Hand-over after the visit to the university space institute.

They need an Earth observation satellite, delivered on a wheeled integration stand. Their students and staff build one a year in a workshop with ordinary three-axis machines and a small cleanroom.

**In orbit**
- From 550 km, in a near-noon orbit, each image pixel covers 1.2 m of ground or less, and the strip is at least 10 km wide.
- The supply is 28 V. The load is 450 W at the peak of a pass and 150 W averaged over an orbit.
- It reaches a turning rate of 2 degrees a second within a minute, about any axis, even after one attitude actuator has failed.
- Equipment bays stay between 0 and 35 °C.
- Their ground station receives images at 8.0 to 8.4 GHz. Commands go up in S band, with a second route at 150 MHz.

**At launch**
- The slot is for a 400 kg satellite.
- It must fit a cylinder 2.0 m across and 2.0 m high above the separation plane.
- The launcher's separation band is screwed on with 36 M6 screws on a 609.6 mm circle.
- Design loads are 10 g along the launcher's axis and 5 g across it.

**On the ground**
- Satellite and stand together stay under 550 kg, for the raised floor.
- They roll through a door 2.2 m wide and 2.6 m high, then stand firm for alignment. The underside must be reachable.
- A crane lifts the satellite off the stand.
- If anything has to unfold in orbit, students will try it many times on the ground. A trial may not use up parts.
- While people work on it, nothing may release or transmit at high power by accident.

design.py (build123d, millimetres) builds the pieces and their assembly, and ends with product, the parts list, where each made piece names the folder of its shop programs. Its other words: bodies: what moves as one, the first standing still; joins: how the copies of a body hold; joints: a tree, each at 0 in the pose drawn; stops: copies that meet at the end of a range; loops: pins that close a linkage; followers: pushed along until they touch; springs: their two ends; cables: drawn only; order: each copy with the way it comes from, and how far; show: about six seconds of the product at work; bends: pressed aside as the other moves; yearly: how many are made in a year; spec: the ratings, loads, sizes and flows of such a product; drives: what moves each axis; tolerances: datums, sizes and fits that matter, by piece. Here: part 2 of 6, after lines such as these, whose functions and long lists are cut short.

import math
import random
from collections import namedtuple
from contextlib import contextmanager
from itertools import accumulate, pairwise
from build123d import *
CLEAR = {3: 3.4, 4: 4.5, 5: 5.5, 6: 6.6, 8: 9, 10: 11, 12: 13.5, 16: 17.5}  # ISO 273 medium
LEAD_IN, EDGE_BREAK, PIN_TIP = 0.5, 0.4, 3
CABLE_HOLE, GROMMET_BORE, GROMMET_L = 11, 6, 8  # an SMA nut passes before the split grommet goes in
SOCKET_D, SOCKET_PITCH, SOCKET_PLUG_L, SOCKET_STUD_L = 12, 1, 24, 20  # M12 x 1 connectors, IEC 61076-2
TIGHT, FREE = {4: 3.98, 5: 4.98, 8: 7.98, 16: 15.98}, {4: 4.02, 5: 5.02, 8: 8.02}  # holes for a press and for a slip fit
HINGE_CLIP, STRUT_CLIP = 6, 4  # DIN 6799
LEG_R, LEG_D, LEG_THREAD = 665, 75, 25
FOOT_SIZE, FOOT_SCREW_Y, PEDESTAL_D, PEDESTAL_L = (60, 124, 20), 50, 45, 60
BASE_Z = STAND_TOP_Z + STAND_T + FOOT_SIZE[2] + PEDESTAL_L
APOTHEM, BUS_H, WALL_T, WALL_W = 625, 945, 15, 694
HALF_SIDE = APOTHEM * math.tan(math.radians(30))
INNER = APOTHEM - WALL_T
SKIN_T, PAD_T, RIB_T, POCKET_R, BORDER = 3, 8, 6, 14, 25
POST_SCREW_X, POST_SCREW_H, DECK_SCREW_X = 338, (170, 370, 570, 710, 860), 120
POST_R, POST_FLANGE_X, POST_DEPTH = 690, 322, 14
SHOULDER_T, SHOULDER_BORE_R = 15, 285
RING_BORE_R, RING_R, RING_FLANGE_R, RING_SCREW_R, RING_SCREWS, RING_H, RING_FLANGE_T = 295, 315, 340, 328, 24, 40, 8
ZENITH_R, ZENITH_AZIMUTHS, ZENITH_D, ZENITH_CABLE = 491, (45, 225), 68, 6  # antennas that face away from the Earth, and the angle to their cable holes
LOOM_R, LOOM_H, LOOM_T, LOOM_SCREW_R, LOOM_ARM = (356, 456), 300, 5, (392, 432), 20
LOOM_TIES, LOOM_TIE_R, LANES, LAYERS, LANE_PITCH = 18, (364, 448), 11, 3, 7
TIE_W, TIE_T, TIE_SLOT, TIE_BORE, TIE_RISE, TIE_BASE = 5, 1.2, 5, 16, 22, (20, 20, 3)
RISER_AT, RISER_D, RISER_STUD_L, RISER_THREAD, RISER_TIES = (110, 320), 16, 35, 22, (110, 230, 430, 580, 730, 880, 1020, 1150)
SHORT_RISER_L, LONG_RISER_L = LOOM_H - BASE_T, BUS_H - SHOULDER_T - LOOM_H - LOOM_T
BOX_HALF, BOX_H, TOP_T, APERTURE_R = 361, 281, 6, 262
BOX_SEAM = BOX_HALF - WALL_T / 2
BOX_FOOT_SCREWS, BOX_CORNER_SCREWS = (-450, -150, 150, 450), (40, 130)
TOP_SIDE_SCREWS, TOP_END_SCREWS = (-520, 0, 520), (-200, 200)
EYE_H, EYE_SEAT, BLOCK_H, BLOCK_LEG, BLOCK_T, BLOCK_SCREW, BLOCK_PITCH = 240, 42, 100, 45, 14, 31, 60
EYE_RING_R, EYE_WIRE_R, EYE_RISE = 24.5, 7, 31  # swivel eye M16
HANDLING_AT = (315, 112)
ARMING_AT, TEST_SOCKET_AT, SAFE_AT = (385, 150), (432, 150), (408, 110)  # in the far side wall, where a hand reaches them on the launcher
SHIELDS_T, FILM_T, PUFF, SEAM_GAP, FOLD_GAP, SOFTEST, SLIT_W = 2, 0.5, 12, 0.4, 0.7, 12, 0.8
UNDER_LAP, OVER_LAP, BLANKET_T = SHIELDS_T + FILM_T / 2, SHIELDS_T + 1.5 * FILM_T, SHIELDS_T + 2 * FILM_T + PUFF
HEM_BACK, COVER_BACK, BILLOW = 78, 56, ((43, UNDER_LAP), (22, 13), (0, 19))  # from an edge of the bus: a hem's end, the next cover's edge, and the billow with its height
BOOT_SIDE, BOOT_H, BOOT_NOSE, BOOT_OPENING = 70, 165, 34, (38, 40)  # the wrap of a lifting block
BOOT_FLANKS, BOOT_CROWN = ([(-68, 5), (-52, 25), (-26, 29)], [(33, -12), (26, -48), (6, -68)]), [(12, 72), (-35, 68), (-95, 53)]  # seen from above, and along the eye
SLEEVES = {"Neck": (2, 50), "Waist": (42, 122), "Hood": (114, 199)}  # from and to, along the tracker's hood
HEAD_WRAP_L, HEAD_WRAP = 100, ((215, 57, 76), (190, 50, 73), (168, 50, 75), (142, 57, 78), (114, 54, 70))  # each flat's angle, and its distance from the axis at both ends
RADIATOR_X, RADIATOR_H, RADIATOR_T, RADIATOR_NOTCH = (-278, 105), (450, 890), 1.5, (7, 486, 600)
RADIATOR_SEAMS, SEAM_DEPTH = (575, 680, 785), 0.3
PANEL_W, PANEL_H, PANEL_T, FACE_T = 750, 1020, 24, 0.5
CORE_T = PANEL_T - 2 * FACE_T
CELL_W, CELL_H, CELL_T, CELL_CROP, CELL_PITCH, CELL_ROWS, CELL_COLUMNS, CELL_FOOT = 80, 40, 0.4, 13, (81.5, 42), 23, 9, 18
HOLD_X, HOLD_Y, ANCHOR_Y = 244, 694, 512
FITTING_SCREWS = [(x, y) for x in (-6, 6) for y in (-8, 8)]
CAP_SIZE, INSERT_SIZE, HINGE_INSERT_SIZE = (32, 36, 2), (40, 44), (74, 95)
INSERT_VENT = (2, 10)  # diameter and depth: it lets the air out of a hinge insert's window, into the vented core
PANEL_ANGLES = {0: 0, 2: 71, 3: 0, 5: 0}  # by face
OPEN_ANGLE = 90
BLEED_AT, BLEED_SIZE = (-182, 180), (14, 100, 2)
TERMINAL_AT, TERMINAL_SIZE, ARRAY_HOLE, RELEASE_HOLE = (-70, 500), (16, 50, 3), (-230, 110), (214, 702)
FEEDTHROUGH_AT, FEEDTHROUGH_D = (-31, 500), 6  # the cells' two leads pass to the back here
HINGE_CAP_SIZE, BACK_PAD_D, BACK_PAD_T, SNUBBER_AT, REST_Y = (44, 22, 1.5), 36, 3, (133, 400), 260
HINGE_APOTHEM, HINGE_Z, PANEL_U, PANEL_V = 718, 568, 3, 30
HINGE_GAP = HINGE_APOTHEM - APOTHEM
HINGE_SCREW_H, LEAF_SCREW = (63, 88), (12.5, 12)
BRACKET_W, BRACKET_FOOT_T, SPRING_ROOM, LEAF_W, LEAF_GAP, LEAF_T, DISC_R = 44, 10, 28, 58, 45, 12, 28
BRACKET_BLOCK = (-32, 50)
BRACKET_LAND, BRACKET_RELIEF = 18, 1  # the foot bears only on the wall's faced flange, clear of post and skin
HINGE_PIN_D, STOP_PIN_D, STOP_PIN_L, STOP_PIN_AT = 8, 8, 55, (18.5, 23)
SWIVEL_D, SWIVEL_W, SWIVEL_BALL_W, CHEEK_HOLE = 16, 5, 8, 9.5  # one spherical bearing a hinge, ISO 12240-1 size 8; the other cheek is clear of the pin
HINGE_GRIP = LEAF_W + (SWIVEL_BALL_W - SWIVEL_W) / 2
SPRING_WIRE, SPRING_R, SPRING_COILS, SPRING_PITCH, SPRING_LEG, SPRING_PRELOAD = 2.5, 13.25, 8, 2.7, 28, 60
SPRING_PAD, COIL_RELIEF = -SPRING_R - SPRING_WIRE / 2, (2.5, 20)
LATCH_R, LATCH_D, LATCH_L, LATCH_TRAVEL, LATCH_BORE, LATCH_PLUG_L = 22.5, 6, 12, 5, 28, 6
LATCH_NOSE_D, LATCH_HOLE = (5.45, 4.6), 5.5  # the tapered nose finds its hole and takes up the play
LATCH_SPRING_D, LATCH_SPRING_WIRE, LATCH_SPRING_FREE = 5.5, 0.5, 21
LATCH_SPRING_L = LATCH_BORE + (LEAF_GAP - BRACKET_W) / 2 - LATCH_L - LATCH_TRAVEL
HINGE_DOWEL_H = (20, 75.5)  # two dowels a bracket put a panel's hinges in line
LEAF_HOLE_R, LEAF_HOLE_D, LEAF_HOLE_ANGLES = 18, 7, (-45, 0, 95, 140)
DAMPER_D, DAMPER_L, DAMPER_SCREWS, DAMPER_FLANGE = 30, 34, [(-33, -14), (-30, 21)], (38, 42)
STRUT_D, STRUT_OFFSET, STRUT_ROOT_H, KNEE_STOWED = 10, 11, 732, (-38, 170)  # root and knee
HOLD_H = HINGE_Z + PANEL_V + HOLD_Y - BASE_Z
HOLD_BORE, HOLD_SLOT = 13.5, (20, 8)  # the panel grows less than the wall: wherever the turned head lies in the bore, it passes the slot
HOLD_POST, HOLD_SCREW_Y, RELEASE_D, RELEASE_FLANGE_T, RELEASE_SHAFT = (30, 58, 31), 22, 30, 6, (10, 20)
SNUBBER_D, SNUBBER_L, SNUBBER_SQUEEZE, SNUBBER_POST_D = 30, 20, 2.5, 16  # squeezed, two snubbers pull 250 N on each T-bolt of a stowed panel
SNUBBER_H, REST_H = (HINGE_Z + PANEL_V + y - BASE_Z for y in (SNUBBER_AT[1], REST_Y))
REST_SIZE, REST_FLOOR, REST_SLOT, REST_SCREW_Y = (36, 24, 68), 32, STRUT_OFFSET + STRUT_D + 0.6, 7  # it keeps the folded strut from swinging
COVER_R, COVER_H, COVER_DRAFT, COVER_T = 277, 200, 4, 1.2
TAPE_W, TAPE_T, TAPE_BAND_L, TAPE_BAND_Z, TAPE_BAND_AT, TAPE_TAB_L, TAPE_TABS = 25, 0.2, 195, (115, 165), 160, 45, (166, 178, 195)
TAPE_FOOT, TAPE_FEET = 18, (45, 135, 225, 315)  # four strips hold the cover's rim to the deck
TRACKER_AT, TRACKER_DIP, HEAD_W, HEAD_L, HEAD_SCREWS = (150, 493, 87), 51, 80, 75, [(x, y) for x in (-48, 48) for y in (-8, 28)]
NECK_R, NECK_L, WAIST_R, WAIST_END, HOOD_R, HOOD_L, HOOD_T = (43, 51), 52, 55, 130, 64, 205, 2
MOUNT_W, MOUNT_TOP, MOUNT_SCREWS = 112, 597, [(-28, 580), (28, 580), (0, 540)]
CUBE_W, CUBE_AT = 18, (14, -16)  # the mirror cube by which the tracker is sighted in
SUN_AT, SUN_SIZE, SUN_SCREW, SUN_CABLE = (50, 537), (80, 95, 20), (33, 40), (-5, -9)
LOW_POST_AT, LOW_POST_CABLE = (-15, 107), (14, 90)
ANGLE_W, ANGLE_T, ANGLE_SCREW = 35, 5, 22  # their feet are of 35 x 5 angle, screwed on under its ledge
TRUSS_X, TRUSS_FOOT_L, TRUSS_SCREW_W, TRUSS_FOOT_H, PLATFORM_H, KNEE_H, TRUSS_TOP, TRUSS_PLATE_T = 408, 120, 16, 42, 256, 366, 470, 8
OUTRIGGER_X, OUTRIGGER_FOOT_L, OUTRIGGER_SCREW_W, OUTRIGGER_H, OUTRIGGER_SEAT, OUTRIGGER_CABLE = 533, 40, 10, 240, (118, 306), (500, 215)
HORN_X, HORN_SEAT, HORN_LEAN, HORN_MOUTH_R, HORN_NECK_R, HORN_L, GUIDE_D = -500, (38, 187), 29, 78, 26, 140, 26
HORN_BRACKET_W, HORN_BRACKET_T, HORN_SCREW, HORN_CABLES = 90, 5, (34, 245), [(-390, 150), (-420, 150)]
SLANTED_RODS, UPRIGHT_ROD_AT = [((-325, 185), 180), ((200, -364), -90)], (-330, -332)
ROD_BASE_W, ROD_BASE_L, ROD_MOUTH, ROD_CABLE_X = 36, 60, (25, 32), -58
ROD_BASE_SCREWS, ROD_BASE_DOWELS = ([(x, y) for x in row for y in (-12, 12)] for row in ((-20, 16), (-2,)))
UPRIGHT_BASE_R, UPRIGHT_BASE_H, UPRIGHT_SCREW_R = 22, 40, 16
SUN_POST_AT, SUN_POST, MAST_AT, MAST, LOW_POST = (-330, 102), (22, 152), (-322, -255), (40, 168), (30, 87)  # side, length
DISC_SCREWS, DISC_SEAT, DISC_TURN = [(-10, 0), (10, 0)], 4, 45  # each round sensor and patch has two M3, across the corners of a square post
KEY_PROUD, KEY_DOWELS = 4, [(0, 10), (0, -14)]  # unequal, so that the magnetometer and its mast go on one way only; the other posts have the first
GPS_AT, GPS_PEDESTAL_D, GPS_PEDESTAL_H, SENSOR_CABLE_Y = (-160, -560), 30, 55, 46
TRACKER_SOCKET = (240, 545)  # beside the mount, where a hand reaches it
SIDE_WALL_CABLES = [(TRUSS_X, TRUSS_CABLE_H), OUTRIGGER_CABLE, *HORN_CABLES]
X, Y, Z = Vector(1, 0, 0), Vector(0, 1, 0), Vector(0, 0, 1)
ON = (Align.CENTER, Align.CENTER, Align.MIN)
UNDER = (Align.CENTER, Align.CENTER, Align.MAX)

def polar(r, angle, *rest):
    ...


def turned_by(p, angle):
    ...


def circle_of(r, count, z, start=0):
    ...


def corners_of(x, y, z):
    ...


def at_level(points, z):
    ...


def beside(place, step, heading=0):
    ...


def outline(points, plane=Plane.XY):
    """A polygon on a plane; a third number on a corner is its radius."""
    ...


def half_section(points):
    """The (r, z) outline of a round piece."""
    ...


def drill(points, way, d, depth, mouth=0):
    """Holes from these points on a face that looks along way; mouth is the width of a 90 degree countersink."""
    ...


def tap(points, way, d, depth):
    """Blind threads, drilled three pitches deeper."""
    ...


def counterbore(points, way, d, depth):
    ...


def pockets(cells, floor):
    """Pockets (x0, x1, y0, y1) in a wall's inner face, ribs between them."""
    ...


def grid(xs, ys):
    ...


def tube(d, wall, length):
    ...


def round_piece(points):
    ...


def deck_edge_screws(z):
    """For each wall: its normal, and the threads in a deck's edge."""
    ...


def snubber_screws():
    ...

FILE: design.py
def make_shoulder_deck():
    with BuildPart() as part:
        with BuildSketch():
            RegularPolygon(INNER, 6, major_radius=False)
            Circle(SHOULDER_BORE_R, mode=Mode.SUBTRACT)
        extrude(amount=SHOULDER_T)
        with BuildSketch() as windows:
            Rectangle(2 * (BOX_SEAM - 20), 2 * (INNER - BORDER))
            Circle(SHOULDER_BORE_R + 20, mode=Mode.SUBTRACT)
            Rectangle(4 * INNER, 20, mode=Mode.SUBTRACT)
            with Locations((-RISER_AT[0], 0), (RISER_AT[0], 0)):
                Rectangle(RISER_D, 4 * INNER, mode=Mode.SUBTRACT)
            fillet(windows.vertices(), 10)
        extrude(amount=SHOULDER_T, mode=Mode.SUBTRACT)
        with BuildSketch(Plane.XY.offset(SKIN_T)) as bays:
            RegularPolygon(INNER - BORDER, 6, major_radius=False)
            Rectangle(2 * (BOX_SEAM + 20), 4 * INNER, mode=Mode.SUBTRACT)
            Rectangle(4 * INNER, RIB_T, mode=Mode.SUBTRACT)
            for s in (-1, 1):
                with Locations((0, s * 170)):
                    Rectangle(4 * INNER, RIB_T, mode=Mode.SUBTRACT)
            fillet(bays.vertices(), 12)
        extrude(amount=SHOULDER_T, mode=Mode.SUBTRACT)
        counterbore(circle_of(POST_R, 6, SHOULDER_T), Z, 8, SHOULDER_T)
        drill([(s * BOX_SEAM, y, SHOULDER_T) for s in (-1, 1) for y in BOX_FOOT_SCREWS] + corners_of(*RISER_AT, SHOULDER_T), Z, CLEAR[6], SHOULDER_T)
        for way, points in deck_edge_screws(SHOULDER_T / 2):
            tap(points, way, 6, 13.5)
    return part.part


def block_screws(half):
    return [(s * (half - BLOCK_SCREW), EYE_H + t * BLOCK_PITCH / 2, 0) for s in (-1, 1) for t in (-1, 1)]


def side_wall_screws():
    """Places of the M5 screws for the truss's two feet and for the outrigger's."""
    return ([(TRUSS_X + s * TRUSS_SCREW_W, h - ANGLE_SCREW) for s in (-1, 1) for h in (TRUSS_FOOT_H, PLATFORM_H)],
            [(OUTRIGGER_X + s * OUTRIGGER_SCREW_W, OUTRIGGER_H - ANGLE_SCREW) for s in (-1, 1)])


def make_box_side_wall():
    low, high = BORDER - RIB_T / 2, BOX_H - BORDER + 2 * RIB_T
    with BuildPart() as part:
        Box(2 * INNER, BOX_H, WALL_T, align=(Align.CENTER, Align.MIN, Align.MAX))
        pockets(grid([-336 + 112 * i for i in range(7)], [low, BOX_H / 2, high - RIB_T]), SKIN_T)
        pockets(grid([336, 480, 580], [low, high - RIB_T]) + grid([-580, -480, -336], [low, high - RIB_T]), PAD_T)
        drill(at_level(sum(side_wall_screws(), []), 0), Z, 5, WALL_T)
        drill([(HORN_X + s * HORN_SCREW[0], HORN_SCREW[1], 0) for s in (-1, 1)], Z, 5, WALL_T)
        drill(at_level(SIDE_WALL_CABLES, 0), Z, CABLE_HOLE, WALL_T)
        drill(at_level([ARMING_AT, TEST_SOCKET_AT, SAFE_AT], 0), Z, SOCKET_D, WALL_T)
        drill(block_screws(APOTHEM), Z, 8, WALL_T)
        tap([(x, 0, -WALL_T / 2) for x in BOX_FOOT_SCREWS], -Y, 6, 13.5)
        tap([(x, BOX_H, -WALL_T / 2) for x in TOP_SIDE_SCREWS], Y, 5, 12)
        for s in (-1, 1):
            tap([(s * INNER, h, -WALL_T / 2) for h in BOX_CORNER_SCREWS], s * X, 6, 13.5)
    return part.part


def make_box_end_wall():
    with BuildPart() as part:
        Box(2 * BOX_HALF, BOX_H, WALL_T, align=(Align.CENTER, Align.MIN, Align.MAX))
        pockets(grid([-300 + 120 * i for i in range(6)], [BORDER / 2, BOX_H / 2, BOX_H - BORDER + RIB_T]), SKIN_T)
        counterbore([(s * BOX_SEAM, h, 0) for s in (-1, 1) for h in BOX_CORNER_SCREWS], Z, 6, WALL_T)
        drill(block_screws(BOX_HALF), Z, 8, WALL_T)
        drill([(s * HANDLING_AT[0], HANDLING_AT[1], 0) for s in (-1, 1)], Z, 10, WALL_T)
        tap([(x, BOX_H, -WALL_T / 2) for x in TOP_END_SCREWS], Y, 5, 12)
    return part.part


def top_deck_screws():
    return [(s * BOX_SEAM, y) for s in (-1, 1) for y in TOP_SIDE_SCREWS] + [(x, s * (APOTHEM - WALL_T / 2)) for s in (-1, 1) for x in TOP_END_SCREWS]


def on_rod_bases(points):
    return [beside(at, p, heading) for at, heading in SLANTED_RODS for p in points]


def upright_screws():
    return circle_of(UPRIGHT_SCREW_R, 4, 0, 45)


def key_dowels(count, z):
    """In the ends of a post."""
    return [turned_by((*p, z), DISC_TURN) for p in KEY_DOWELS[:count]]


def top_cable_holes():
    """Of the two slanted rods, the upright rod, the sun post, the mast and the navigation antenna."""
    return [*[beside(at, (ROD_CABLE_X, 0), heading) for at, heading in SLANTED_RODS], UPRIGHT_ROD_AT, *[beside(at, (0, SENSOR_CABLE_Y)) for at in (SUN_POST_AT, MAST_AT, GPS_AT)]]


def make_top_deck():
    with BuildPart() as part:
        Box(2 * BOX_HALF, 2 * APOTHEM, TOP_T, align=ON)
        Cylinder(APERTURE_R, TOP_T, align=ON, mode=Mode.SUBTRACT)
        drill(at_level(top_deck_screws(), TOP_T), Z, CLEAR[5], TOP_T, mouth=11.2)
        drill(at_level(on_rod_bases(ROD_BASE_SCREWS), TOP_T), Z, CLEAR[5], TOP_T)
        drill(at_level([beside(UPRIGHT_ROD_AT, p) for p in upright_screws()], TOP_T), Z, CLEAR[4], TOP_T)
        keys = [beside(at, p) for at, count in ((SUN_POST_AT, 1), (MAST_AT, 2), (GPS_AT, 1)) for p in key_dowels(count, 0)]
        drill(at_level(on_rod_bases(ROD_BASE_DOWELS) + keys, TOP_T), Z, FREE[4], TOP_T)
        drill(at_level([SUN_POST_AT, MAST_AT, GPS_AT], TOP_T), Z, CLEAR[6], TOP_T)
        drill(at_level(top_cable_holes(), TOP_T), Z, CABLE_HOLE, TOP_T)
    return part.part


def make_lifting_block():
    """Hugs a corner of the box, which lies at the origin; the eye points 60 degrees from x."""
    half = 21
    left, right = turned_by((EYE_SEAT, half), 60), turned_by((EYE_SEAT, -half), 60)
    slope = math.tan(math.radians(60))
    with BuildPart() as part:
        with BuildSketch():
            add(outline([(0, 0), (-BLOCK_LEG, 0), (-BLOCK_LEG, BLOCK_T), (left[0] - (left[1] - BLOCK_T) / slope, BLOCK_T, 9), left, right,
                         (BLOCK_T, right[1] - (right[0] - BLOCK_T) * slope, 9), (BLOCK_T, -BLOCK_LEG), (0, -BLOCK_LEG)]))
            with Locations((-5.5, -5.5)):
                Circle(8.5, mode=Mode.SUBTRACT)
        extrude(amount=BLOCK_H / 2, both=True)
        tap([polar(EYE_SEAT, 60, 0)], polar(1, 60, 0), 16, 30)
        drill([(-BLOCK_SCREW, BLOCK_T, s * BLOCK_PITCH / 2) for s in (-1, 1)], Y, CLEAR[8], BLOCK_T)
        drill([(BLOCK_T, -BLOCK_SCREW, s * BLOCK_PITCH / 2) for s in (-1, 1)], X, CLEAR[8], BLOCK_T)
    return part.part


def make_lifting_eye():
    """The eye turns on its bolt toward the pull; both are drawn as one piece."""
    with BuildPart() as part:
        revolve(half_section([(0, -27), (8, -27), (8, 0), (17.5, 0), (17.5, 10), (12, 10), (12, 18), (0, 18)]), Axis.Z)
        with Locations((0, 0, EYE_RISE + 1)):
            Torus(EYE_RING_R, EYE_WIRE_R, rotation=(0, 90, 0))
    return part.part


def make_earth_clamp():
    """Its jaws lie on both sides of the eye's ring, which passes through the origin."""
    half = [(0, -12), (EYE_WIRE_R, -12), (EYE_WIRE_R, 8), (11, 8), (12, -15), (9, -32), (20, -85), (11, -87), (0, -38)]
    with BuildPart() as part:
        extrude(outline(half + [(-x, y) for x, y in half[-2:0:-1]]), 6, both=True)
    return part.part


# ---------------------------------------------------------------- harness supports
def tie_angles():
    return [(i + 0.5) * 360 / LOOM_TIES for i in range(LOOM_TIES)]


def loom_screws(z):
    return [p for r in LOOM_SCREW_R for p in circle_of(r, 6, z)]


def make_harness_tray():
    (x, y), (inner, outer) = RISER_AT, LOOM_R
    with BuildPart() as part:
        with BuildSketch():
            Circle(outer)
            Circle(inner, mode=Mode.SUBTRACT)
            with Locations(*[(i * x, j * (y + RISER_D)) for i in (-1, 1) for j in (-1, 1)]):
                SlotCenterToCenter(2 * RISER_D, RISER_D, rotation=90)
            for r in LOOM_TIE_R:
                with PolarLocations(r, LOOM_TIES, tie_angles()[0]):
                    SlotOverall(TIE_W + TIE_SLOT + 2, TIE_SLOT, rotation=90, mode=Mode.SUBTRACT)
        extrude(amount=LOOM_T)
        drill(corners_of(x, y, LOOM_T), Z, CLEAR[6], LOOM_T)
        drill(loom_screws(LOOM_T), Z, CLEAR[5], LOOM_T, mouth=11.2)
    return part.part


def make_tray_tie():  # every tie is drawn as wide as the thickest bundle, and without its head
    (inner, outer), high, t = LOOM_TIE_R, LOOM_T + LAYERS * LANE_PITCH, TIE_T
    with BuildPart() as part:
        with BuildSketch(Plane.XZ):
            with Locations(((inner + outer) / 2, high / 2)):
                RectangleRounded(outer - inner - TIE_SLOT + 2 * t, high + 2 * t, t)
                Rectangle(outer - inner - TIE_SLOT, high, mode=Mode.SUBTRACT)
        extrude(amount=TIE_W / 2, both=True)
    return part.part


def make_riser_tie():
    """Round a riser at the origin and the cables beside it."""
    with BuildPart() as part:
        with BuildSketch():
            with Locations((RISER_D / 2, 0)):
                SlotCenterToCenter(RISER_D, RISER_D + 2 * TIE_T)
                SlotCenterToCenter(RISER_D, RISER_D, mode=Mode.SUBTRACT)
        extrude(amount=TIE_W / 2, both=True)
    return part.part


def make_tie_mount():
    """The cables pass along y."""
    with BuildPart() as part:
        Box(*TIE_BASE, align=ON)
        Box(TIE_BORE / 2, TIE_W, TIE_RISE, align=ON)
        with Locations((0, 0, TIE_RISE)):
            Cylinder(TIE_BORE / 2 + TIE_T, TIE_W, rotation=(90, 0, 0))
            Cylinder(TIE_BORE / 2, TIE_W, rotation=(90, 0, 0), mode=Mode.SUBTRACT)
    return part.part


def riser(length):
    with BuildPart() as part:
        Cylinder(RISER_D / 2, length, align=ON)
        tap([(0, 0, length)], Z, 6, RISER_THREAD)
        tap([(0, 0, 0)], -Z, 6, RISER_THREAD)
    return part.part


def make_short_riser():
    return riser(SHORT_RISER_L)


def make_long_riser():
    return riser(LONG_RISER_L)


# ---------------------------------------------------------------- blankets
def opening(x0, x1, y0, y1):
    return ((x0 + x1) / 2, (y0 + y1) / 2, x1 - x0, y1 - y0, 2, 0)


def round_opening(at, d):
    return (*at, d, d, d / 2, 0)


def mirrored(cuts):
    return cuts + [(-x, y, w, h, r, -a) for x, y, w, h, r, a in cuts]


BLOCK_NOTCH = (EYE_H - BLOCK_H / 2 - 1, BOX_H + 50)
SIDE_NOTCHES = mirrored([opening(APOTHEM - BLOCK_LEG - 1, APOTHEM + 50, *BLOCK_NOTCH)])
BRACKET_NOTCH = (POST_SCREW_X - BRACKET_W / 2 - 2, HINGE_SCREW_H[1] + 14)
ANTENNA_SEATS = [(TRUSS_X, TRUSS_FOOT_L / 2 + 2), (OUTRIGGER_X, OUTRIGGER_FOOT_L / 2 + 2), (HORN_X, HORN_BRACKET_W / 2 + 10)]  # middle and half width
ANTENNA_SEAT_TOP = 267
BLANKETS = {  # width, height, openings (x, y, width, height, corner radius, angle)
    "radiator": (2 * HALF_SIDE, BUS_H, [
        opening(RADIATOR_X[0] - 1, RADIATOR_X[1] + 1, RADIATOR_H[0] - 1, RADIATOR_H[1] + 1),
        opening(RADIATOR_X[1] - 20, TRACKER_AT[0] + MOUNT_W / 2 + 2, 519, MOUNT_TOP + 2), round_opening(TRACKER_SOCKET, 30),
        opening(LOW_POST_AT[0] - 17, LOW_POST_CABLE[0] + 8, -50, LOW_POST_AT[1] + 2)]),
    "panel": (2 * HALF_SIDE, BUS_H, [
        *mirrored([opening(BRACKET_NOTCH[0], HALF_SIDE + 2, -50, BRACKET_NOTCH[1]), opening(RELEASE_HOLE[0] - 16, HOLD_X + HOLD_POST[0] / 2 + 3, HOLD_H - 32, HOLD_H + 32)]),
        opening(STRUT_OFFSET - 18, STRUT_OFFSET + 18, STRUT_ROOT_H - 22, STRUT_ROOT_H + 22), round_opening(ARRAY_HOLE, 30),
        *[round_opening((x + 2, y), SNUBBER_POST_D + 12) for x, y in snubber_screws()], (STRUT_OFFSET / 2, REST_H, REST_SIZE[0] + 4, REST_SIZE[1] + 4, 2, 0)]),
    "end": (2 * BOX_HALF, BOX_H + TOP_T, mirrored([
        opening(BOX_HALF - BLOCK_LEG - 1, BOX_HALF + 50, *BLOCK_NOTCH), opening(HANDLING_AT[0] - 24, HANDLING_AT[0] + 24, HANDLING_AT[1] - 20, HANDLING_AT[1] + 20)])),
    "antenna": (2 * APOTHEM, BOX_H + TOP_T, [
        *SIDE_NOTCHES, *[opening(x - half, x + half, low, ANTENNA_SEAT_TOP) for (x, half), low in zip(ANTENNA_SEATS, (PLATFORM_H - ANGLE_W - 2, OUTRIGGER_H - ANGLE_W - 2, 185))],
        opening(TRUSS_X - ANTENNA_SEATS[0][1], TRUSS_X + ANTENNA_SEATS[0][1], -50, TRUSS_FOOT_H + 22), opening(OUTRIGGER_CABLE[0] - 10, OUTRIGGER_X, OUTRIGGER_H - ANGLE_W - 2, ANTENNA_SEAT_TOP),
        *[round_opening(at, 22) for at in SIDE_WALL_CABLES if at != OUTRIGGER_CABLE]]),
    "side": (2 * APOTHEM, BOX_H + TOP_T, [*SIDE_NOTCHES, *[round_opening(at, 32) for at in (ARMING_AT, TEST_SOCKET_AT, SAFE_AT)]]),
    "top": (2 * BOX_HALF, 2 * APOTHEM, [(x, y + APOTHEM, *rest) for x, y, *rest in [
        round_opening((0, 0), 2 * (COVER_R + TAPE_FOOT + 4)), round_opening(UPRIGHT_ROD_AT, 50),
        *[(*beside(at, (-28, 0), heading), ROD_BASE_L + 72, ROD_BASE_W + 6, 2, heading) for at, heading in SLANTED_RODS],
        *[(*beside(at, (0, 14)), side + 6, 104, 2, 0) for at, side in ((MAST_AT, MAST[0]), (GPS_AT, GPS_PEDESTAL_D), (SUN_POST_AT, SUN_POST[0]))]]]),
    "shoulder": (2 * APOTHEM, HALF_SIDE - BLANKET_T, mirrored([(*beside((APOTHEM / 2, HALF_SIDE / 2 - BLANKET_T), (0, 200), -30), 1000, 400, 2, -30)])),
    "base": (2 * LEG_R - PEDESTAL_D - 5, INNER - 2, [  # half of the underside; within the ring the white deck is a radiator
        round_opening((0, 0), 2 * RING_FLANGE_R + 6), *mirrored([(*polar(INNER + 198, 30), 1000, 400, 2, -60), round_opening(polar(POST_R, 60), 110)]),
        round_opening(polar(ZENITH_R, 180 - ZENITH_AZIMUTHS[0] - 1), 116)]),
}


def openings(cuts):
    with BuildSketch() as sketch:
        for x, y, w, h, r, angle in cuts:
            with Locations((x, y)):
                Circle(r) if 2 * r == w else RectangleRounded(w, h, r, rotation=angle)
    return sketch.sketch


def make_shields(kind):
    width, height, cuts = BLANKETS[kind]
    with BuildPart() as part:
        with Locations((0, height / 2)):
            Box(width - 2 * SEAM_GAP, height - 2 * SEAM_GAP, SHIELDS_T, align=ON)
        extrude(openings(cuts), SHIELDS_T, mode=Mode.SUBTRACT)
    return part.part


# A cover is a row of flats with a straight, rounded fold between each two, so that it unfolds to a flat pattern
Flat = namedtuple("Flat", "heading near far")  # its slope in section, and a point of it in the near and in the far section
Drape = namedtuple("Drape", "plane length flats")  # the near section's plane, and the distance to the far one


def lying(heading, at):
    return Flat(heading, at, at)


def pleats(near, far, count, level, sway=0, puff=PUFF):
    """Slack folds across two spans. Each is wide at one end and narrow at the other; the first, the last and every fourth lie flat."""
    chance, rows, flats = random.Random(count + round(near[1])), [], []
    for (start, end), lean in ((near, sway), (far, -sway)):
        marks = [0, *accumulate(chance.uniform(0.35, 1) for _ in range(count))]
        rows.append([(start + (end - start) * m / marks[-1] + lean * math.sin(3 * math.pi * m / marks[-1]), level) for m in marks])
    for i, (foot, toe) in enumerate(pairwise(zip(*rows))):
        wide, crest = max(b[0] - a[0] for a, b in zip(foot, toe)), chance.uniform(0.35, 0.65)
        high = min(puff, wide / 4.5) * chance.uniform(0.6, 1)
        rise, fall = (math.degrees(math.atan2(high, wide * share)) for share in (crest, 1 - crest))
        flats += [Flat(rise, *foot), Flat(-fall, *toe)] if i % 4 else [Flat(0, *(toe if i else foot))]
    return flats


def slack(points, give):
    """Flats from point to point, which lean in and out by turns."""
    for i, (a, b) in enumerate(pairwise(points)):
        heading = math.degrees(math.atan2(b[1] - a[1], b[0] - a[0]))
        yield Flat(heading, *[beside(a, (0, end * give * (-1) ** i), heading) for end in (1, -1)])

def billow(edge, turn):
    """Round an edge of the bus at this place, where the wall turns away by an angle, to a hem on the next wall's shields."""
    beyond = lambda back, high: beside((edge, 0), (back, high), -turn)
    points = [(edge - back, high) for back, high in BILLOW] + [beyond(*p) for p in reversed(BILLOW)]
    return [*slack(points, 1.2), lying(-turn, beyond(HEM_BACK, UNDER_LAP))]


def other_hand(flats):
    return [Flat(-heading, *[(-u, v) for u, v in ends]) for heading, *ends in reversed(flats)]


def across(centre, turn, length, flats):
    """On a wall, with folds that run from the top down, turned about a centre."""
    return Drape(Plane(origin=beside(centre, (0, length / 2), turn), x_dir=polar(1, turn, 0), z_dir=polar(1, turn - 90, 0)), length, flats)


def folds_of(drape):
    """The corners of both sections, and how far before each corner its rounding begins."""
    rows = []
    for end in (1, 2):
        lines = [(Vector(flat[end]), Vector(polar(1, flat.heading))) for flat in drape.flats]
        rows.append([lines[0][0], *[a + u * ((b - a).cross(v).Z / u.cross(v).Z) for (a, u), (b, v) in pairwise(lines)], lines[-1][0]])
    widths = [min((row[i + 1] - row[i]).dot(way) for row in rows) for i, (_, way) in enumerate(lines)]
    return rows, [min(min(pair) / 2 - FOLD_GAP, SOFTEST) for pair in pairwise(widths)]


def skin(drape, lift):
    """A face of the film, lifted off its middle: the lines of both sections, and the flats and folds between them."""
    (rows, backs), sections = folds_of(drape), []
    ways = [Vector(polar(1, flat.heading)) for flat in drape.flats]
    for corners, depth in zip(rows, (0, drape.length)):
        at = lambda p, way: drape.plane.from_local_coords(p + Z.cross(way) * lift + Z * depth)
        start, lines = at(corners[0], ways[0]), []
        for corner, back, (a, b) in zip(corners[1:], backs, pairwise(ways)):
            begin, end = at(corner - a * back, a), at(corner + b * back, b)
            lines += [Edge.make_line(start, begin), Edge.make_tangent_arc(begin, begin - start, end)]
            start = end
        sections.append(lines + [Edge.make_line(start, at(corners[-1], ways[-1]))])
    return sections, [Face.extrude(a, b @ 0 - a @ 0) if i % 2 else flat_face(a @ 0, a @ 1, b @ 1, b @ 0) for i, (a, b) in enumerate(zip(*sections))]


def flat_face(*corners):
    return Face(Wire.make_polygon(corners))


def blanket(drape, room):
    """The folded film, trimmed to a room."""
    (upper, outside), (lower, inside) = skin(drape, FILM_T / 2), skin(drape, -FILM_T / 2)
    hems = [flat_face(upper[0][i] @ at, upper[1][i] @ at, lower[1][i] @ at, lower[0][i] @ at) for i, at in ((0, 0), (-1, 1))]
    ends = [Face(Wire([*a, Edge.make_line(a[-1] @ 1, b[-1] @ 1), *b, Edge.make_line(a[0] @ 0, b[0] @ 0)])) for a, b in zip(upper, lower)]
    with BuildPart() as part:
        add(Solid(Shell(outside + inside + hems + ends)).fix())
        add(room, mode=Mode.INTERSECT)
    return part.part


def slit_open(drape, cuts, inner):
    """An inner opening is slit to the nearer end, beside the first fold that it parts, so that the cover goes round what stands in it."""
    (near, far), slits = skin(drape, 0)[0], []
    for x, y, w, h, r, angle in inner:
        centre, sides = Vector(x, y), [Vector(polar(w / 2 - r, angle)), Vector(polar(h / 2 - r, angle + 90))]
        for flat in list(zip(near, far))[::2]:
            edges = [[Vector((line @ end).X, (line @ end).Y) for line in flat] for end in (0, 1)]
            ways = [(b - a).normalized() for a, b in edges]
            if all(abs((centre - a).cross(way).Z) < r + sum(abs(side.cross(way).Z) for side in sides) for (a, _), way in zip(edges, ways)):
                foot = edges[0][0] + ways[0] * (centre - edges[0][0]).dot(ways[0])
                end = min(edges[0], key=lambda p: (p - foot).length)
                slits.append((*tuple((foot + end) / 2)[:2], (end - foot).length + 2, SLIT_W, SLIT_W / 4, X.get_signed_angle(ways[0], Z)))
                break
    return cuts + slits


def wall_room(span, heights, cuts, *notches):
    """Over a wall and round its edges; a notch is a box between two corners."""
    with BuildPart() as part:
        with Locations((span[0], heights[0], 0)):
            Box(span[1] - span[0], heights[1] - heights[0], 4 * HEM_BACK, align=(Align.MIN, Align.MIN, Align.CENTER))
        extrude(openings(cuts).moved(Pos(0, 0, -FILM_T)), HEM_BACK, Z, mode=Mode.SUBTRACT)
        for one, other in notches:
            with Locations((Vector(one) + Vector(other)) / 2):
                Box(*[abs(a - b) for a, b in zip(one, other)], mode=Mode.SUBTRACT)
    return part.part


def apron_cut():
    """Under the radiator, its folds fan out from the low post."""
    half, top = HALF_SIDE - COVER_BACK, RADIATOR_H[0] - 1
    fan = pleats((-480, 560), (-125, 135), 29, OVER_LAP, puff=16)[1:-1]
    drape = across((LOW_POST_AT[0], top / 2), 0, top + 2, [lying(0, (-APOTHEM, OVER_LAP)), *fan, lying(0, (APOTHEM, OVER_LAP))])
    return drape, wall_room((-half, half), (0, top - SEAM_GAP), BLANKETS["radiator"][2][-1:])


def radiator_cut():
    half, low, x = HALF_SIDE - COVER_BACK, RADIATOR_H[0] - 1, TRACKER_AT[0]
    drape = across((0, (low + BUS_H) / 2), 22, 700, pleats((-400, 400), (-400, 400), 29, OVER_LAP, 16, puff=9))
    cuts = [opening(RADIATOR_X[0] - 1, RADIATOR_X[1] + 1, 0, RADIATOR_H[1] + 1), opening(0, x + MOUNT_W / 2 + 14, 505, MOUNT_TOP + 15), round_opening(TRACKER_SOCKET, 30)]
    return drape, wall_room((-half, half), (low, BUS_H), slit_open(drape, cuts, cuts[-1:]))


def panel_cut(left):
    """It billows round the corner to its right; a left one also round the other, to the radiator wall."""
    span, far = (COVER_BACK - HALF_SIDE, HALF_SIDE - COVER_BACK), 2 * HALF_SIDE
    flats = other_hand(billow(HALF_SIDE, 60)) * left + pleats(span, span, 17, OVER_LAP, 28) + billow(HALF_SIDE, 60)
    next_bracket = [((BRACKET_NOTCH[0] + 2, -1, -far), (far, BRACKET_NOTCH[1], far))] * left
    drape, cuts = across((0, BUS_H / 2), 0, BUS_H + 2, flats), BLANKETS["panel"][2]
    return drape, wall_room((-far, far), (0, BUS_H), slit_open(drape, cuts, [cut for cut in cuts if cut[1] > BRACKET_NOTCH[1]]), *next_bracket)


def end_cut():
    """Its lower hem goes under the radiator wall's cover, and its top billows over the deck's edge."""
    half, top, hem = BOX_HALF - COVER_BACK + 12, BOX_H + TOP_T, COVER_BACK - HEM_BACK
    flats = [lying(0, (hem, UNDER_LAP)), *pleats((-4, top - 40), (-4, top - 40), 13, OVER_LAP, 12, puff=9)[1:], *billow(top, 90)]
    notches = [((s * (BOX_HALF - back), low, -HEM_BACK - 1), (s * BOX_HALF, high, HEM_BACK)) for s in (-1, 1) for back, low, high in ((HEM_BACK + 1, 2 * hem, 22), (BOOT_SIDE, BOOT_H, 2 * top))]
    (x, y), r = GPS_AT, GPS_PEDESTAL_D / 2 + 2
    drape, pedestal = Drape(Plane(origin=(-half - 1, 0, 0), x_dir=Y, z_dir=X), 2 * half + 2, flats), ((x - r, top, -HEM_BACK - 1), (x + r, 2 * top, 2 * r - APOTHEM - y))
    return drape, wall_room((-half, half), (2 * hem, 2 * top), BLANKETS["end"][2], *notches, pedestal)


def side_cut(kind):
    """It billows round the box's upright corners, to hems under the end walls' covers."""
    span, top, far = (COVER_BACK - APOTHEM, APOTHEM - COVER_BACK), BOX_H + TOP_T - COVER_BACK, 2 * APOTHEM
    flats = other_hand(billow(APOTHEM, 90)) + pleats(span, span, 41, OVER_LAP, 62) + billow(APOTHEM, 90)
    handling = BOX_HALF - HANDLING_AT[0] - 24
    notches = [((s * (APOTHEM - BOOT_SIDE), BOOT_H, -far), (s * far, far, far)) for s in (-1, 1)] + [((-far, HANDLING_AT[1] - 20, -far), (far, HANDLING_AT[1] + 20, -handling))]
    drape, cuts = across((0, top / 2), 0, top + 2, flats), BLANKETS[kind][2]
    return drape, wall_room((-far, far), (SEAM_GAP, top), slit_open(drape, cuts, [cut for cut in cuts if cut[2] == 2 * cut[4]]), *notches)


def top_cut():
    """It billows over both long edges, to hems under the side walls' covers."""
    span, length, far, low = (COVER_BACK - BOX_HALF, BOX_HALF - COVER_BACK), 2 * APOTHEM, 4 * APOTHEM, ANTENNA_SEAT_TOP - BOX_H - TOP_T
    flats = other_hand(billow(BOX_HALF, 90)) + pleats(span, span, 17, OVER_LAP, 26) + billow(BOX_HALF, 90)
    boots = [((s * (BOX_HALF - BOOT_SIDE), y - BOOT_SIDE, -far), (s * far, y + BOOT_SIDE, far)) for s in (-1, 1) for y in (0, length)]
    seats = [((-far, APOTHEM - x - half, -far), (0, APOTHEM - x + half, low)) for x, half in ANTENNA_SEATS]
    cables = ((-far, APOTHEM - OUTRIGGER_X, -far), (0, APOTHEM - TRUSS_X, 4 - COVER_BACK))
    drape, cuts = across((0, APOTHEM), 0, length, flats), BLANKETS["top"][2]
    return drape, wall_room((-far, far), (COVER_BACK, length - COVER_BACK), slit_open(drape, cuts, cuts[1:-1]), *boots, *seats, cables)


def deck_cut(kind):
    width, height, cuts = BLANKETS[kind]
    span = (-width / 2 - 1, width / 2 + 1)
    drape = across((0, height / 2), 0, height + 2, pleats(span, span, 21, UNDER_LAP, 40))
    return drape, wall_room((-width / 2, width / 2), (SEAM_GAP, height), slit_open(drape, cuts, cuts[-1:] if kind == "base" else []))


EYE_AXES = Plane(origin=(0, 0, 0), x_dir=polar(1, 60, 0), z_dir=polar(1, -30, 0))  # in a lifting block: along its eye, and up


def eye_opening():
    extrude(openings([(0, 0, *BOOT_OPENING, 8, 0)]).moved(Plane(origin=(0, 0, 0), x_dir=polar(1, 150, 0), z_dir=polar(1, 60, 0)).location), 2 * EYE_SEAT, polar(1, 60, 0), mode=Mode.SUBTRACT)


def block_band_cut():
    """Round a lifting block from wall to wall, taped on beside the eye."""
    (left, right), nose = BOOT_FLANKS, [turned_by((EYE_SEAT + FILM_T / 2, s * BOOT_NOSE), 60) for s in (1, -1)]
    first, *flats, last = [*slack(left + nose[:1], 1), lying(-30, nose[0]), *slack(nose[1:] + right, 1)]
    half = [(EYE_SEAT + 4, 50), (EYE_SEAT - 2, 50), (EYE_SEAT - 14, 62), *[(r, z - 2) for r, z in BOOT_CROWN]]
    with BuildPart() as room:
        extrude(outline(half + [(r, -z) for r, z in reversed(half)], EYE_AXES), 2 * BOOT_SIDE, both=True)
        eye_opening()
    return Drape(Plane.XY.offset(-BOOT_SIDE - 1), 2 * BOOT_SIDE + 2, [lying(first.heading, left[0]), *flats, lying(last.heading, right[-1])]), room.part


def block_cap_cut(hand):
    """Over the band: from under the block, up past the eye and onto the deck's corner."""
    (left, right), nose = BOOT_FLANKS, EYE_SEAT + 1.5 * FILM_T
    upper = [lying(math.degrees(math.atan2(b[1] - a[1], b[0] - a[0])), a) for a, b in pairwise([*reversed(BOOT_CROWN), (nose, 62)])]
    lower = [lying(180 - heading, (r, -z)) for heading, (r, z), _ in reversed(upper)]
    tip = [turned_by(p, 60) for p in ((nose - 8, BOOT_NOSE), (nose - 6, BOOT_NOSE - 5), (nose + 2, BOOT_NOSE - 5), (nose + 2, 5 - BOOT_NOSE), (nose - 6, 5 - BOOT_NOSE), (nose - 8, -BOOT_NOSE))]
    with BuildPart() as room:
        extrude(outline([*left, *tip, *right, (left[0][0], right[-1][1])]), 2 * BOOT_SIDE, both=True)
        with Locations((BLANKET_T - PUFF + 1, BLANKET_T - PUFF + 1, -hand * BOOT_SIDE)):
            Box(2 * BOOT_SIDE, 2 * BOOT_SIDE, 2 * BOOT_SIDE, align=(Align.MAX, Align.MAX, Align.CENTER), mode=Mode.SUBTRACT)
        eye_opening()
    return Drape(EYE_AXES.offset(-BOOT_SIDE), 2 * BOOT_SIDE, [*upper, lying(-90, (nose, 0)), *lower]), room.part


def sleeve_cut(kind):
    """Once round a stage of the tracker's hood, with a lap. The tracker's small covers are sewn with their shields inside."""
    (start, end), count, lap = SLEEVES[kind], 14, 5
    radii = {"Neck": [NECK_R[0] + (NECK_R[1] - NECK_R[0]) * z / NECK_L for z in (start, end)], "Waist": [WAIST_R] * 2, "Hood": [HOOD_R] * 2}[kind]
    chance = random.Random(end)
    leans = [(-1) ** i * chance.uniform(0.5, 1) * radii[0] / 50 for i in range(count - 1)]
    flats = [Flat(-90 - 360 * i / count, *[polar(r + 1.8 + side * lean, -360 * i / count) for r, side in zip(radii, (1, -1))]) for i, lean in enumerate(leans, 1)]
    first, last = (Flat(-90, *[(r + lift, along) for r in radii]) for lift, along in ((FILM_T / 2, lap), (1.7 * FILM_T, -lap)))
    with BuildPart() as room:
        Cylinder(2 * HOOD_R, 2 * HOOD_L, align=ON)
    return Drape(Plane.XY.offset(start), end - start, [first, *flats, last]), room.part


def head_cut():
    """Round the tracker's head and gathered toward the hood; its ends are taped under the head."""
    wall, under = TRACKER.inverse(), -HEAD_W / 2 - FILM_T / 2
    half = [lying(180, (-1, under)), *[Flat(a - 90, polar(rear, a), polar(front, a)) for a, front, rear in HEAD_WRAP]]
    with BuildPart() as room:
        with Locations(wall * Pos(*TRACKER_AT[:2], BLANKET_T - 4)):
            Box(HOOD_L, 2 * HOOD_L, HOOD_L, align=ON)
        with Locations(wall * Pos(SUN_AT)):
            Box(SUN_SIZE[0] + 4, SUN_SIZE[1] + 4, 2 * SUN_SIZE[2] + 4, mode=Mode.SUBTRACT)
        with Locations((0, -25, -56)):  # clear of the wall's cover
            Box(HOOD_L, HEAD_W, HEAD_W, align=(Align.CENTER, Align.MAX, Align.MAX), mode=Mode.SUBTRACT)
        with Locations((-HEAD_W / 2, *CUBE_AT)):
            Box(HEAD_W / 2, CUBE_W + 6, CUBE_W + 6, mode=Mode.SUBTRACT)
        drill([(HEAD_W, 0, -30)], X, 10, HEAD_W / 2)
    return Drape(Plane.XY.offset(-HEAD_WRAP_L), HEAD_WRAP_L, [*half, Flat(0, (0, 53), (0, 48)), *other_hand(half)]), room.part


def mount_cut():
    """Over the top of the tracker's mount, in the wall's axes, and taped to its sides."""
    side, top, high = MOUNT_W / 2 + FILM_T / 2, MOUNT_TOP + 10, 57
    flats = [lying(90, (-side, MOUNT_TOP - 60)), *slack([(-side, top), (-22, top + 3), (0, top - 3), (26, top + 3), (side, top)], 0.8), lying(-90, (side, MOUNT_TOP - 60))]
    with BuildPart() as room:
        extrude(outline([(MOUNT_TOP - 58, 0), (top + 20, 0), (top + 20, high), (MOUNT_TOP - 25, high)], Plane.YZ), MOUNT_W, both=True)
    return Drape(Plane.XY.offset(SHIELDS_T), high, flats), room.part


def make_apron_blanket():
    return blanket(*apron_cut())


def make_radiator_blanket():
    return blanket(*radiator_cut())


def make_left_panel_blanket():
    return blanket(*panel_cut(True))


def make_right_panel_blanket():
    return blanket(*panel_cut(False))


def make_end_blanket():
    return blanket(*end_cut())


def make_antenna_blanket():
    return blanket(*side_cut("antenna"))


def make_side_blanket():
    return blanket(*side_cut("side"))


def make_top_blanket():
    return blanket(*top_cut())


def make_shoulder_blanket():
    return blanket(*deck_cut("shoulder"))


def make_base_blanket():
    return blanket(*deck_cut("base"))


def make_block_band():
    return blanket(*block_band_cut())


def make_left_block_cap():
    return blanket(*block_cap_cut(1))


def make_right_block_cap():
    return blanket(*block_cap_cut(-1))


def make_neck_blanket():
    return blanket(*sleeve_cut("Neck"))


def make_waist_blanket():
    return blanket(*sleeve_cut("Waist"))


def make_hood_blanket():
    return blanket(*sleeve_cut("Hood"))


def make_head_blanket():
    return blanket(*head_cut())


def make_mount_blanket():
    return blanket(*mount_cut())


def make_radiator():
    (left, right), (low, high), (notch_x, notch_low, notch_high) = RADIATOR_X, RADIATOR_H, RADIATOR_NOTCH
    with BuildPart() as part:
        extrude(outline([(left, low), (right, low), (right, notch_low), (notch_x, notch_low, 2), (notch_x, notch_high, 2), (right, notch_high), (right, high), (left, high)]), RADIATOR_T)
        for h in RADIATOR_SEAMS:  # seams of the mirror film
            extrude(outline([(h - SEAM_DEPTH, RADIATOR_T), (h, RADIATOR_T - SEAM_DEPTH), (h + SEAM_DEPTH, RADIATOR_T)], Plane.YZ), right - left, both=True, mode=Mode.SUBTRACT)
    return part.part


def cover_radius(z, lift=COVER_T):
    return COVER_R + lift - z * math.tan(math.radians(COVER_DRAFT))


def cover_section(lift, rim=0):
    """The clear cover's (r, z) line, from its crown to its rim."""
    return [(0, COVER_H + lift), (cover_radius(COVER_H + lift, lift), COVER_H + lift, 30 + lift), (cover_radius(rim, lift), rim)]


def tape_on_cover(low, high, length, foot=0):
    """A length of tape round the cover's side, with a foot on the deck."""
    inner, outer = ([(cover_radius(z, COVER_T + lift), z) for z in (low, high)] for lift in (0, TAPE_T))
    toe = [(cover_radius(TAPE_T, COVER_T + TAPE_T), TAPE_T), (COVER_R + foot, TAPE_T), (COVER_R + foot, 0)] if foot else outer[:1]
    with BuildPart() as part:
        revolve(half_section([*inner, outer[1], *toe]), Axis.Z, math.degrees(length / COVER_R))
    return part.part


def make_cover_band():
    return tape_on_cover(*TAPE_BAND_Z, TAPE_BAND_L)


def make_cover_tab():
    return tape_on_cover(TAPE_BAND_Z[0] - TAPE_TAB_L, TAPE_BAND_Z[0], TAPE_W)


def make_cover_tape():
    return tape_on_cover(0, TAPE_TAB_L, TAPE_W, TAPE_FOOT)


def make_aperture_cover():
    return round_piece(cover_section(0) + cover_section(COVER_T)[::-1])


# ---------------------------------------------------------------- solar panels
FITTINGS = [(-HOLD_X, HOLD_Y), (HOLD_X, HOLD_Y), (0, ANCHOR_Y)]
LEAF_SCREWS = [(s * POST_SCREW_X + t * LEAF_SCREW[0], LEAF_SCREW[1]) for s in (-1, 1) for t in (-1, 1)]


def make_panel_skin():
    with BuildPart() as part:
        Box(PANEL_W, PANEL_H, FACE_T, align=(Align.CENTER, Align.MIN, Align.MIN))
        drill([(x + u, y + v, FACE_T) for x, y in FITTINGS for u, v in FITTING_SCREWS], Z, CLEAR[4], FACE_T)
        drill(at_level(FITTINGS[:2], FACE_T), Z, HOLD_BORE, FACE_T)
        drill(at_level(LEAF_SCREWS, FACE_T), Z, CLEAR[5], FACE_T)
        drill([(*FEEDTHROUGH_AT, FACE_T)], Z, FEEDTHROUGH_D + 0.3, FACE_T)
    return part.part


def make_honeycomb_core():
    # its cells are drawn only along the two open edges
    wide, high = HINGE_INSERT_SIZE
    edge = [(PANEL_W / 2 - 3 * (i % 2), high + 0.2 + i * (PANEL_H - high - 0.2) / 150) for i in range(151)]
    half = [(PANEL_W / 2 - wide - 0.2, 0), (PANEL_W / 2 - wide - 0.2, high + 0.2), *edge]
    with BuildPart() as part:
        with BuildSketch():
            add(outline(half + [(-x, y) for x, y in reversed(half)]))
            with Locations(*FITTINGS):
                Rectangle(INSERT_SIZE[0] + 0.4, INSERT_SIZE[1] + 0.4, mode=Mode.SUBTRACT)
            with Locations(FEEDTHROUGH_AT):
                Circle(FEEDTHROUGH_D / 2 + 0.05, mode=Mode.SUBTRACT)
        extrude(amount=CORE_T)
    return part.part


def make_cell_array():
    """Cropped cells in nine columns, tied by their interconnects."""
    w, h, crop = CELL_W / 2, CELL_H / 2, CELL_CROP
    spots = [((i - CELL_COLUMNS // 2) * CELL_PITCH[0], CELL_FOOT + (j + 0.5) * CELL_PITCH[1]) for i in range(CELL_COLUMNS) for j in range(CELL_ROWS)]
    free = lambda x, y: all(abs(x - u) > w or abs(y - v) > CELL_H for u, v in FITTINGS + LEAF_SCREWS)
    cells = [p for p in spots if free(*p)]
    strings = []
    for x, y in cells:
        if not strings or math.dist(strings[-1][-1], (x, y)) > CELL_PITCH[1] + 1:
            strings.append([])
        strings[-1].append((x, y))
    flank = [(3, -h), (w - crop, -h), (w, crop - h), (w, h), (3, h)]
    ties = [((i + 0.5 - CELL_COLUMNS // 2) * CELL_PITCH[0], CELL_FOOT + (row + 0.75) * CELL_PITCH[1]) for i in range(CELL_COLUMNS - 1) for row in (1, CELL_ROWS - 1)]
    with BuildPart() as part:
        with BuildSketch():
            for string in strings:
                right = [(x + u, y + v) for x, y in string for u, v in flank][1:-1]
                add(outline(right + [(2 * string[0][0] - x, y) for x, y in reversed(right)]))
            with Locations(*ties):
                Rectangle(4, 6)
        extrude(amount=CELL_T)
    return part.part


def fitting_insert(thickness):
    with BuildPart() as part:
        with BuildSketch():
            RectangleRounded(*INSERT_SIZE, 4)
        extrude(amount=thickness)
        drill(at_level(FITTING_SCREWS, thickness), Z, CLEAR[4], thickness)
    return part.part


def make_panel_insert():
    return fitting_insert(CORE_T)


def make_hold_down_insert():
    with BuildPart() as part:
        add(fitting_insert(CORE_T))
        drill([(0, 0, CORE_T)], Z, HOLD_BORE, CORE_T)
    return part.part


def make_hinge_insert():
    wide, high = HINGE_INSERT_SIZE
    with BuildPart() as part:
        Box(wide, high, CORE_T, align=(Align.CENTER, Align.MIN, Align.MIN))
        with BuildSketch():
            with Locations((0, 59)):
                RectangleRounded(wide - 16, 56, 10)
        extrude(amount=CORE_T, mode=Mode.SUBTRACT)
        drill([(s * LEAF_SCREW[0], LEAF_SCREW[1], CORE_T) for s in (-1, 1)], Z, CLEAR[5], CORE_T)
        drill([(0, high, CORE_T / 2)], Y, *INSERT_VENT)
    return part.part


def make_fitting_cap():
    with BuildPart() as part:
        with BuildSketch() as sketch:
            Rectangle(*CAP_SIZE[:2])
            chamfer(sketch.vertices(), 5)
            with Locations(*FITTING_SCREWS):
                Circle(CLEAR[4] / 2, mode=Mode.SUBTRACT)
        extrude(amount=CAP_SIZE[2])
    return part.part


def make_hinge_cap():
    with BuildPart() as part:
        with BuildSketch():
            RectangleRounded(*HINGE_CAP_SIZE[:2], 4)
            with GridLocations(2 * LEAF_SCREW[0], 0, 2, 1):
                Circle(CLEAR[5] / 2, mode=Mode.SUBTRACT)
        extrude(amount=HINGE_CAP_SIZE[2])
    return part.part


def make_back_pad():
    return make_round_bar(BACK_PAD_D, BACK_PAD_T)


def make_feedthrough():
    return tube(FEEDTHROUGH_D, 1, PANEL_T)


def make_bleed_strip():
    with BuildPart() as part:
        Box(*BLEED_SIZE, align=ON)
    return part.part


def make_array_terminal():
    with BuildPart() as part:
        Box(*TERMINAL_SIZE, align=ON)
    return part.part


# ---------------------------------------------------------------- hinges: x is u, y is v, z lies along the pin
def make_hinge_bracket():
    wall, top, nose, pad = -HINGE_GAP, BASE_Z + HINGE_SCREW_H[1] + 12 - HINGE_Z, -STOP_PIN_AT[0] - STOP_PIN_D / 2, SPRING_PAD
    low, high = BRACKET_BLOCK
    with BuildPart() as part:
        with BuildSketch():
            add(outline([(28, nose), (28, low, 3), (wall, low, 6), (wall, top), (wall + BRACKET_FOOT_T, top), (wall + BRACKET_FOOT_T, high, 8), (-38, high, 6),
                         (-38, SPRING_LEG, 5.5), (pad, SPRING_LEG), (pad, 14, 5.5), (14, 14, 13), (14, nose, 5.5)]))
        extrude(amount=BRACKET_W / 2, both=True)
        with Locations((pad, 0, 0)):
            Box(BRACKET_W, 80, SPRING_ROOM, align=(Align.MIN, Align.CENTER, Align.CENTER), mode=Mode.SUBTRACT)
        relief, half = COIL_RELIEF, SPRING_ROOM / 2
        extrude(outline([(-40, -half), (relief[1], -half, 5.5), (relief[1], half, 5.5), (-40, half)], Plane.YZ.offset(pad)), -relief[0], mode=Mode.SUBTRACT)
        with Locations(*[(wall, 0, side * (BRACKET_LAND + BRACKET_W) / 2) for side in (-1, 1)]):
            Box(2 * BRACKET_RELIEF, 4 * top, BRACKET_W, mode=Mode.SUBTRACT)
        for side in (-1, 1):
            drill([(0, 0, side * BRACKET_W / 2)], side * Z, HINGE_PIN_D, BRACKET_W / 2, mouth=HINGE_PIN_D + 2 * LEAD_IN)
        drill([(-LATCH_R, 0, BRACKET_W / 2)], Z, LATCH_D, LATCH_BORE, mouth=LATCH_D + 2 * LEAD_IN)
        tap([(-LATCH_R, 0, -BRACKET_W / 2)], -Z, 8, BRACKET_W - LATCH_BORE + 2)
        tap(at_level(DAMPER_SCREWS, -BRACKET_W / 2), -Z, 4, 11.5)
        drill([(wall, BASE_Z + h - HINGE_Z, 0) for h in HINGE_DOWEL_H], -X, TIGHT[5], BRACKET_FOOT_T + 1)
        drill([(wall + BRACKET_FOOT_T, BASE_Z + h - HINGE_Z, 0) for h in HINGE_SCREW_H], X, CLEAR[6], BRACKET_FOOT_T)
    return part.part


def make_hinge_leaf():
    back = PANEL_U - LEAF_T
    with BuildPart() as part:
        with BuildSketch() as sketch:
            Circle(DISC_R)
            add(outline([(back, 0), (26, 0), (26, PANEL_V, 3), (PANEL_U, PANEL_V), (PANEL_U, PANEL_V + 32), (back, PANEL_V + 32)]))
            fillet([v for v in sketch.vertices() if v.Y > 1 and abs(math.hypot(v.X, v.Y) - DISC_R) < 0.01], 9)
        extrude(amount=LEAF_W / 2, both=True)
        with Locations((0, PANEL_V, 0)):
            Box(80, 80, LEAF_GAP, align=(Align.CENTER, Align.MAX, Align.CENTER), mode=Mode.SUBTRACT)
        drill([(0, 0, -LEAF_W / 2)], -Z, TIGHT[SWIVEL_D], SWIVEL_W, mouth=SWIVEL_D + 2 * LEAD_IN)
        drill([(0, 0, -LEAF_W / 2)], -Z, SWIVEL_D - 2, LEAF_W / 2)
        drill([(0, 0, LEAF_W / 2)], Z, CHEEK_HOLE, LEAF_W / 2)
        for side in (-1, 1):
            face = side * LEAF_W / 2
            drill([(*STOP_PIN_AT, face)], side * Z, TIGHT[STOP_PIN_D], LEAF_W / 2, mouth=STOP_PIN_D + 2 * LEAD_IN)
            drill([polar(LATCH_R, 180 + OPEN_ANGLE, face)], side * Z, LATCH_HOLE, LEAF_W / 2)
            drill([polar(LEAF_HOLE_R, a, face) for a in LEAF_HOLE_ANGLES], side * Z, LEAF_HOLE_D, LEAF_W / 2)
        drill([(PANEL_U, PANEL_V + LEAF_SCREW[1], s * LEAF_SCREW[0]) for s in (-1, 1)], X, 5, LEAF_T)
    return part.part


def headed_pin(d, grip, groove_d, head=None):
    """Head under z = 0, groove for a DIN 6799 clip beyond the grip."""
    r, g, end, (wide, high) = d / 2 - 0.02, groove_d / 2, grip + PIN_TIP, head or (1.5 * d, 2.5)
    return round_piece([(0, -high), (wide / 2, -high), (wide / 2, 0), (r, 0), (r, grip), (g, grip), (g, grip + 0.8), (r, grip + 0.8), (r, end - LEAD_IN), (r - LEAD_IN, end), (0, end)])


def make_hinge_pin():
    return headed_pin(HINGE_PIN_D, HINGE_GRIP + 0.4, HINGE_CLIP)


def make_hinge_bearing():  # ball and ring as one piece
    with BuildPart() as part:
        Cylinder(SWIVEL_D / 2, SWIVEL_W)
        Cylinder(HINGE_PIN_D / 2 + 1.1, SWIVEL_BALL_W)
        Cylinder(HINGE_PIN_D / 2, SWIVEL_BALL_W, mode=Mode.SUBTRACT)
    return part.part


def make_spring_mandrel():
    return tube(21, (21 - HINGE_PIN_D - 0.1) / 2, SPRING_ROOM - 0.4)


def spring_wrap(angle):
    """Degrees of wire in the coil when the panel is open by this angle."""
    return 360 * SPRING_COILS + 180 - angle


def torsion_spring(wire, radius, pitch, leg, wrap):
    """Its fixed leg stands up at -x, and the wire winds anticlockwise from there to the other."""
    length, r = pitch * wrap / 360, wire / 2
    with BuildPart() as part:
        with BuildSketch(Plane.XZ):  # the coils as one ring
            with Locations((radius, 0)):
                RectangleRounded(wire + 0.02, length + wire + 0.02, r - 0.05)
        revolve(axis=Axis.Z)
        for root, way in (((-radius, 0, -length / 2), Y), (polar(radius, 180 + wrap, length / 2), polar(1, 270 + wrap, 0))):
            with Locations(Plane(origin=root, z_dir=way).location):
                Cylinder(r, leg, align=ON)
    return part.part


def hinge_spring(angle):
    """It is one spring, in two states of winding."""
    return torsion_spring(SPRING_WIRE, SPRING_R, SPRING_PITCH, SPRING_LEG, spring_wrap(angle))


def make_stowed_hinge_spring():
    return hinge_spring(0)


def make_open_hinge_spring():
    return hinge_spring(PANEL_ANGLES[2])


def make_latch_pin():
    r, (root, nose), tip = LATCH_D / 2 - 0.03, LATCH_NOSE_D, LATCH_L + LATCH_TRAVEL
    return round_piece([(0, 0), (r - 0.3, 0), (r, 0.3), (r, LATCH_L), (root / 2, LATCH_L), (nose / 2, tip - LEAD_IN), (nose / 2 - LEAD_IN, tip), (0, tip)])


def make_latch_spring():
    return tube(LATCH_SPRING_D, LATCH_SPRING_WIRE, LATCH_SPRING_L)


def make_damper_case():
    """It stands on two legs on the bracket's side, beyond the leaf."""
    face, back = DAMPER_FLANGE
    with BuildPart() as part:
        with BuildSketch(Plane.XY.offset(-face)) as flange:
            add(outline([(0, -DAMPER_D / 2), (0, DAMPER_D / 2), *DAMPER_SCREWS[::-1]]))
        extrude(flange.sketch, face - back)
        with Locations((0, 0, -face)):
            Cylinder(DAMPER_D / 2, DAMPER_L, align=UNDER)
        with Locations(*at_level(DAMPER_SCREWS, -back)):
            Cylinder(4, back - BRACKET_W / 2, align=ON)
        drill(at_level(DAMPER_SCREWS, -back), -Z, CLEAR[4], back)
        drill([(0, 0, -face)], Z, 8.06, 16)
    return part.part


def make_damper_crank():
    """Its two pins lie in holes of the leaf."""
    back = 0.5 - DAMPER_FLANGE[0]
    with BuildPart() as part:
        with BuildSketch(Plane.XY.offset(back)):
            for angle in LEAF_HOLE_ANGLES[:2]:
                with Locations(polar(LEAF_HOLE_R / 2, angle)):
                    SlotCenterToCenter(LEAF_HOLE_R, 11, rotation=angle)
        extrude(amount=3.5)
        with Locations((0, 0, back)):
            Cylinder(4, 16.5, align=UNDER)
        with Locations(*[polar(LEAF_HOLE_R, angle, back) for angle in LEAF_HOLE_ANGLES[:2]]):
            Cylinder(LEAF_HOLE_D / 2 - 0.04, -back - LEAF_GAP / 2 - 0.5, align=ON)
    return part.part
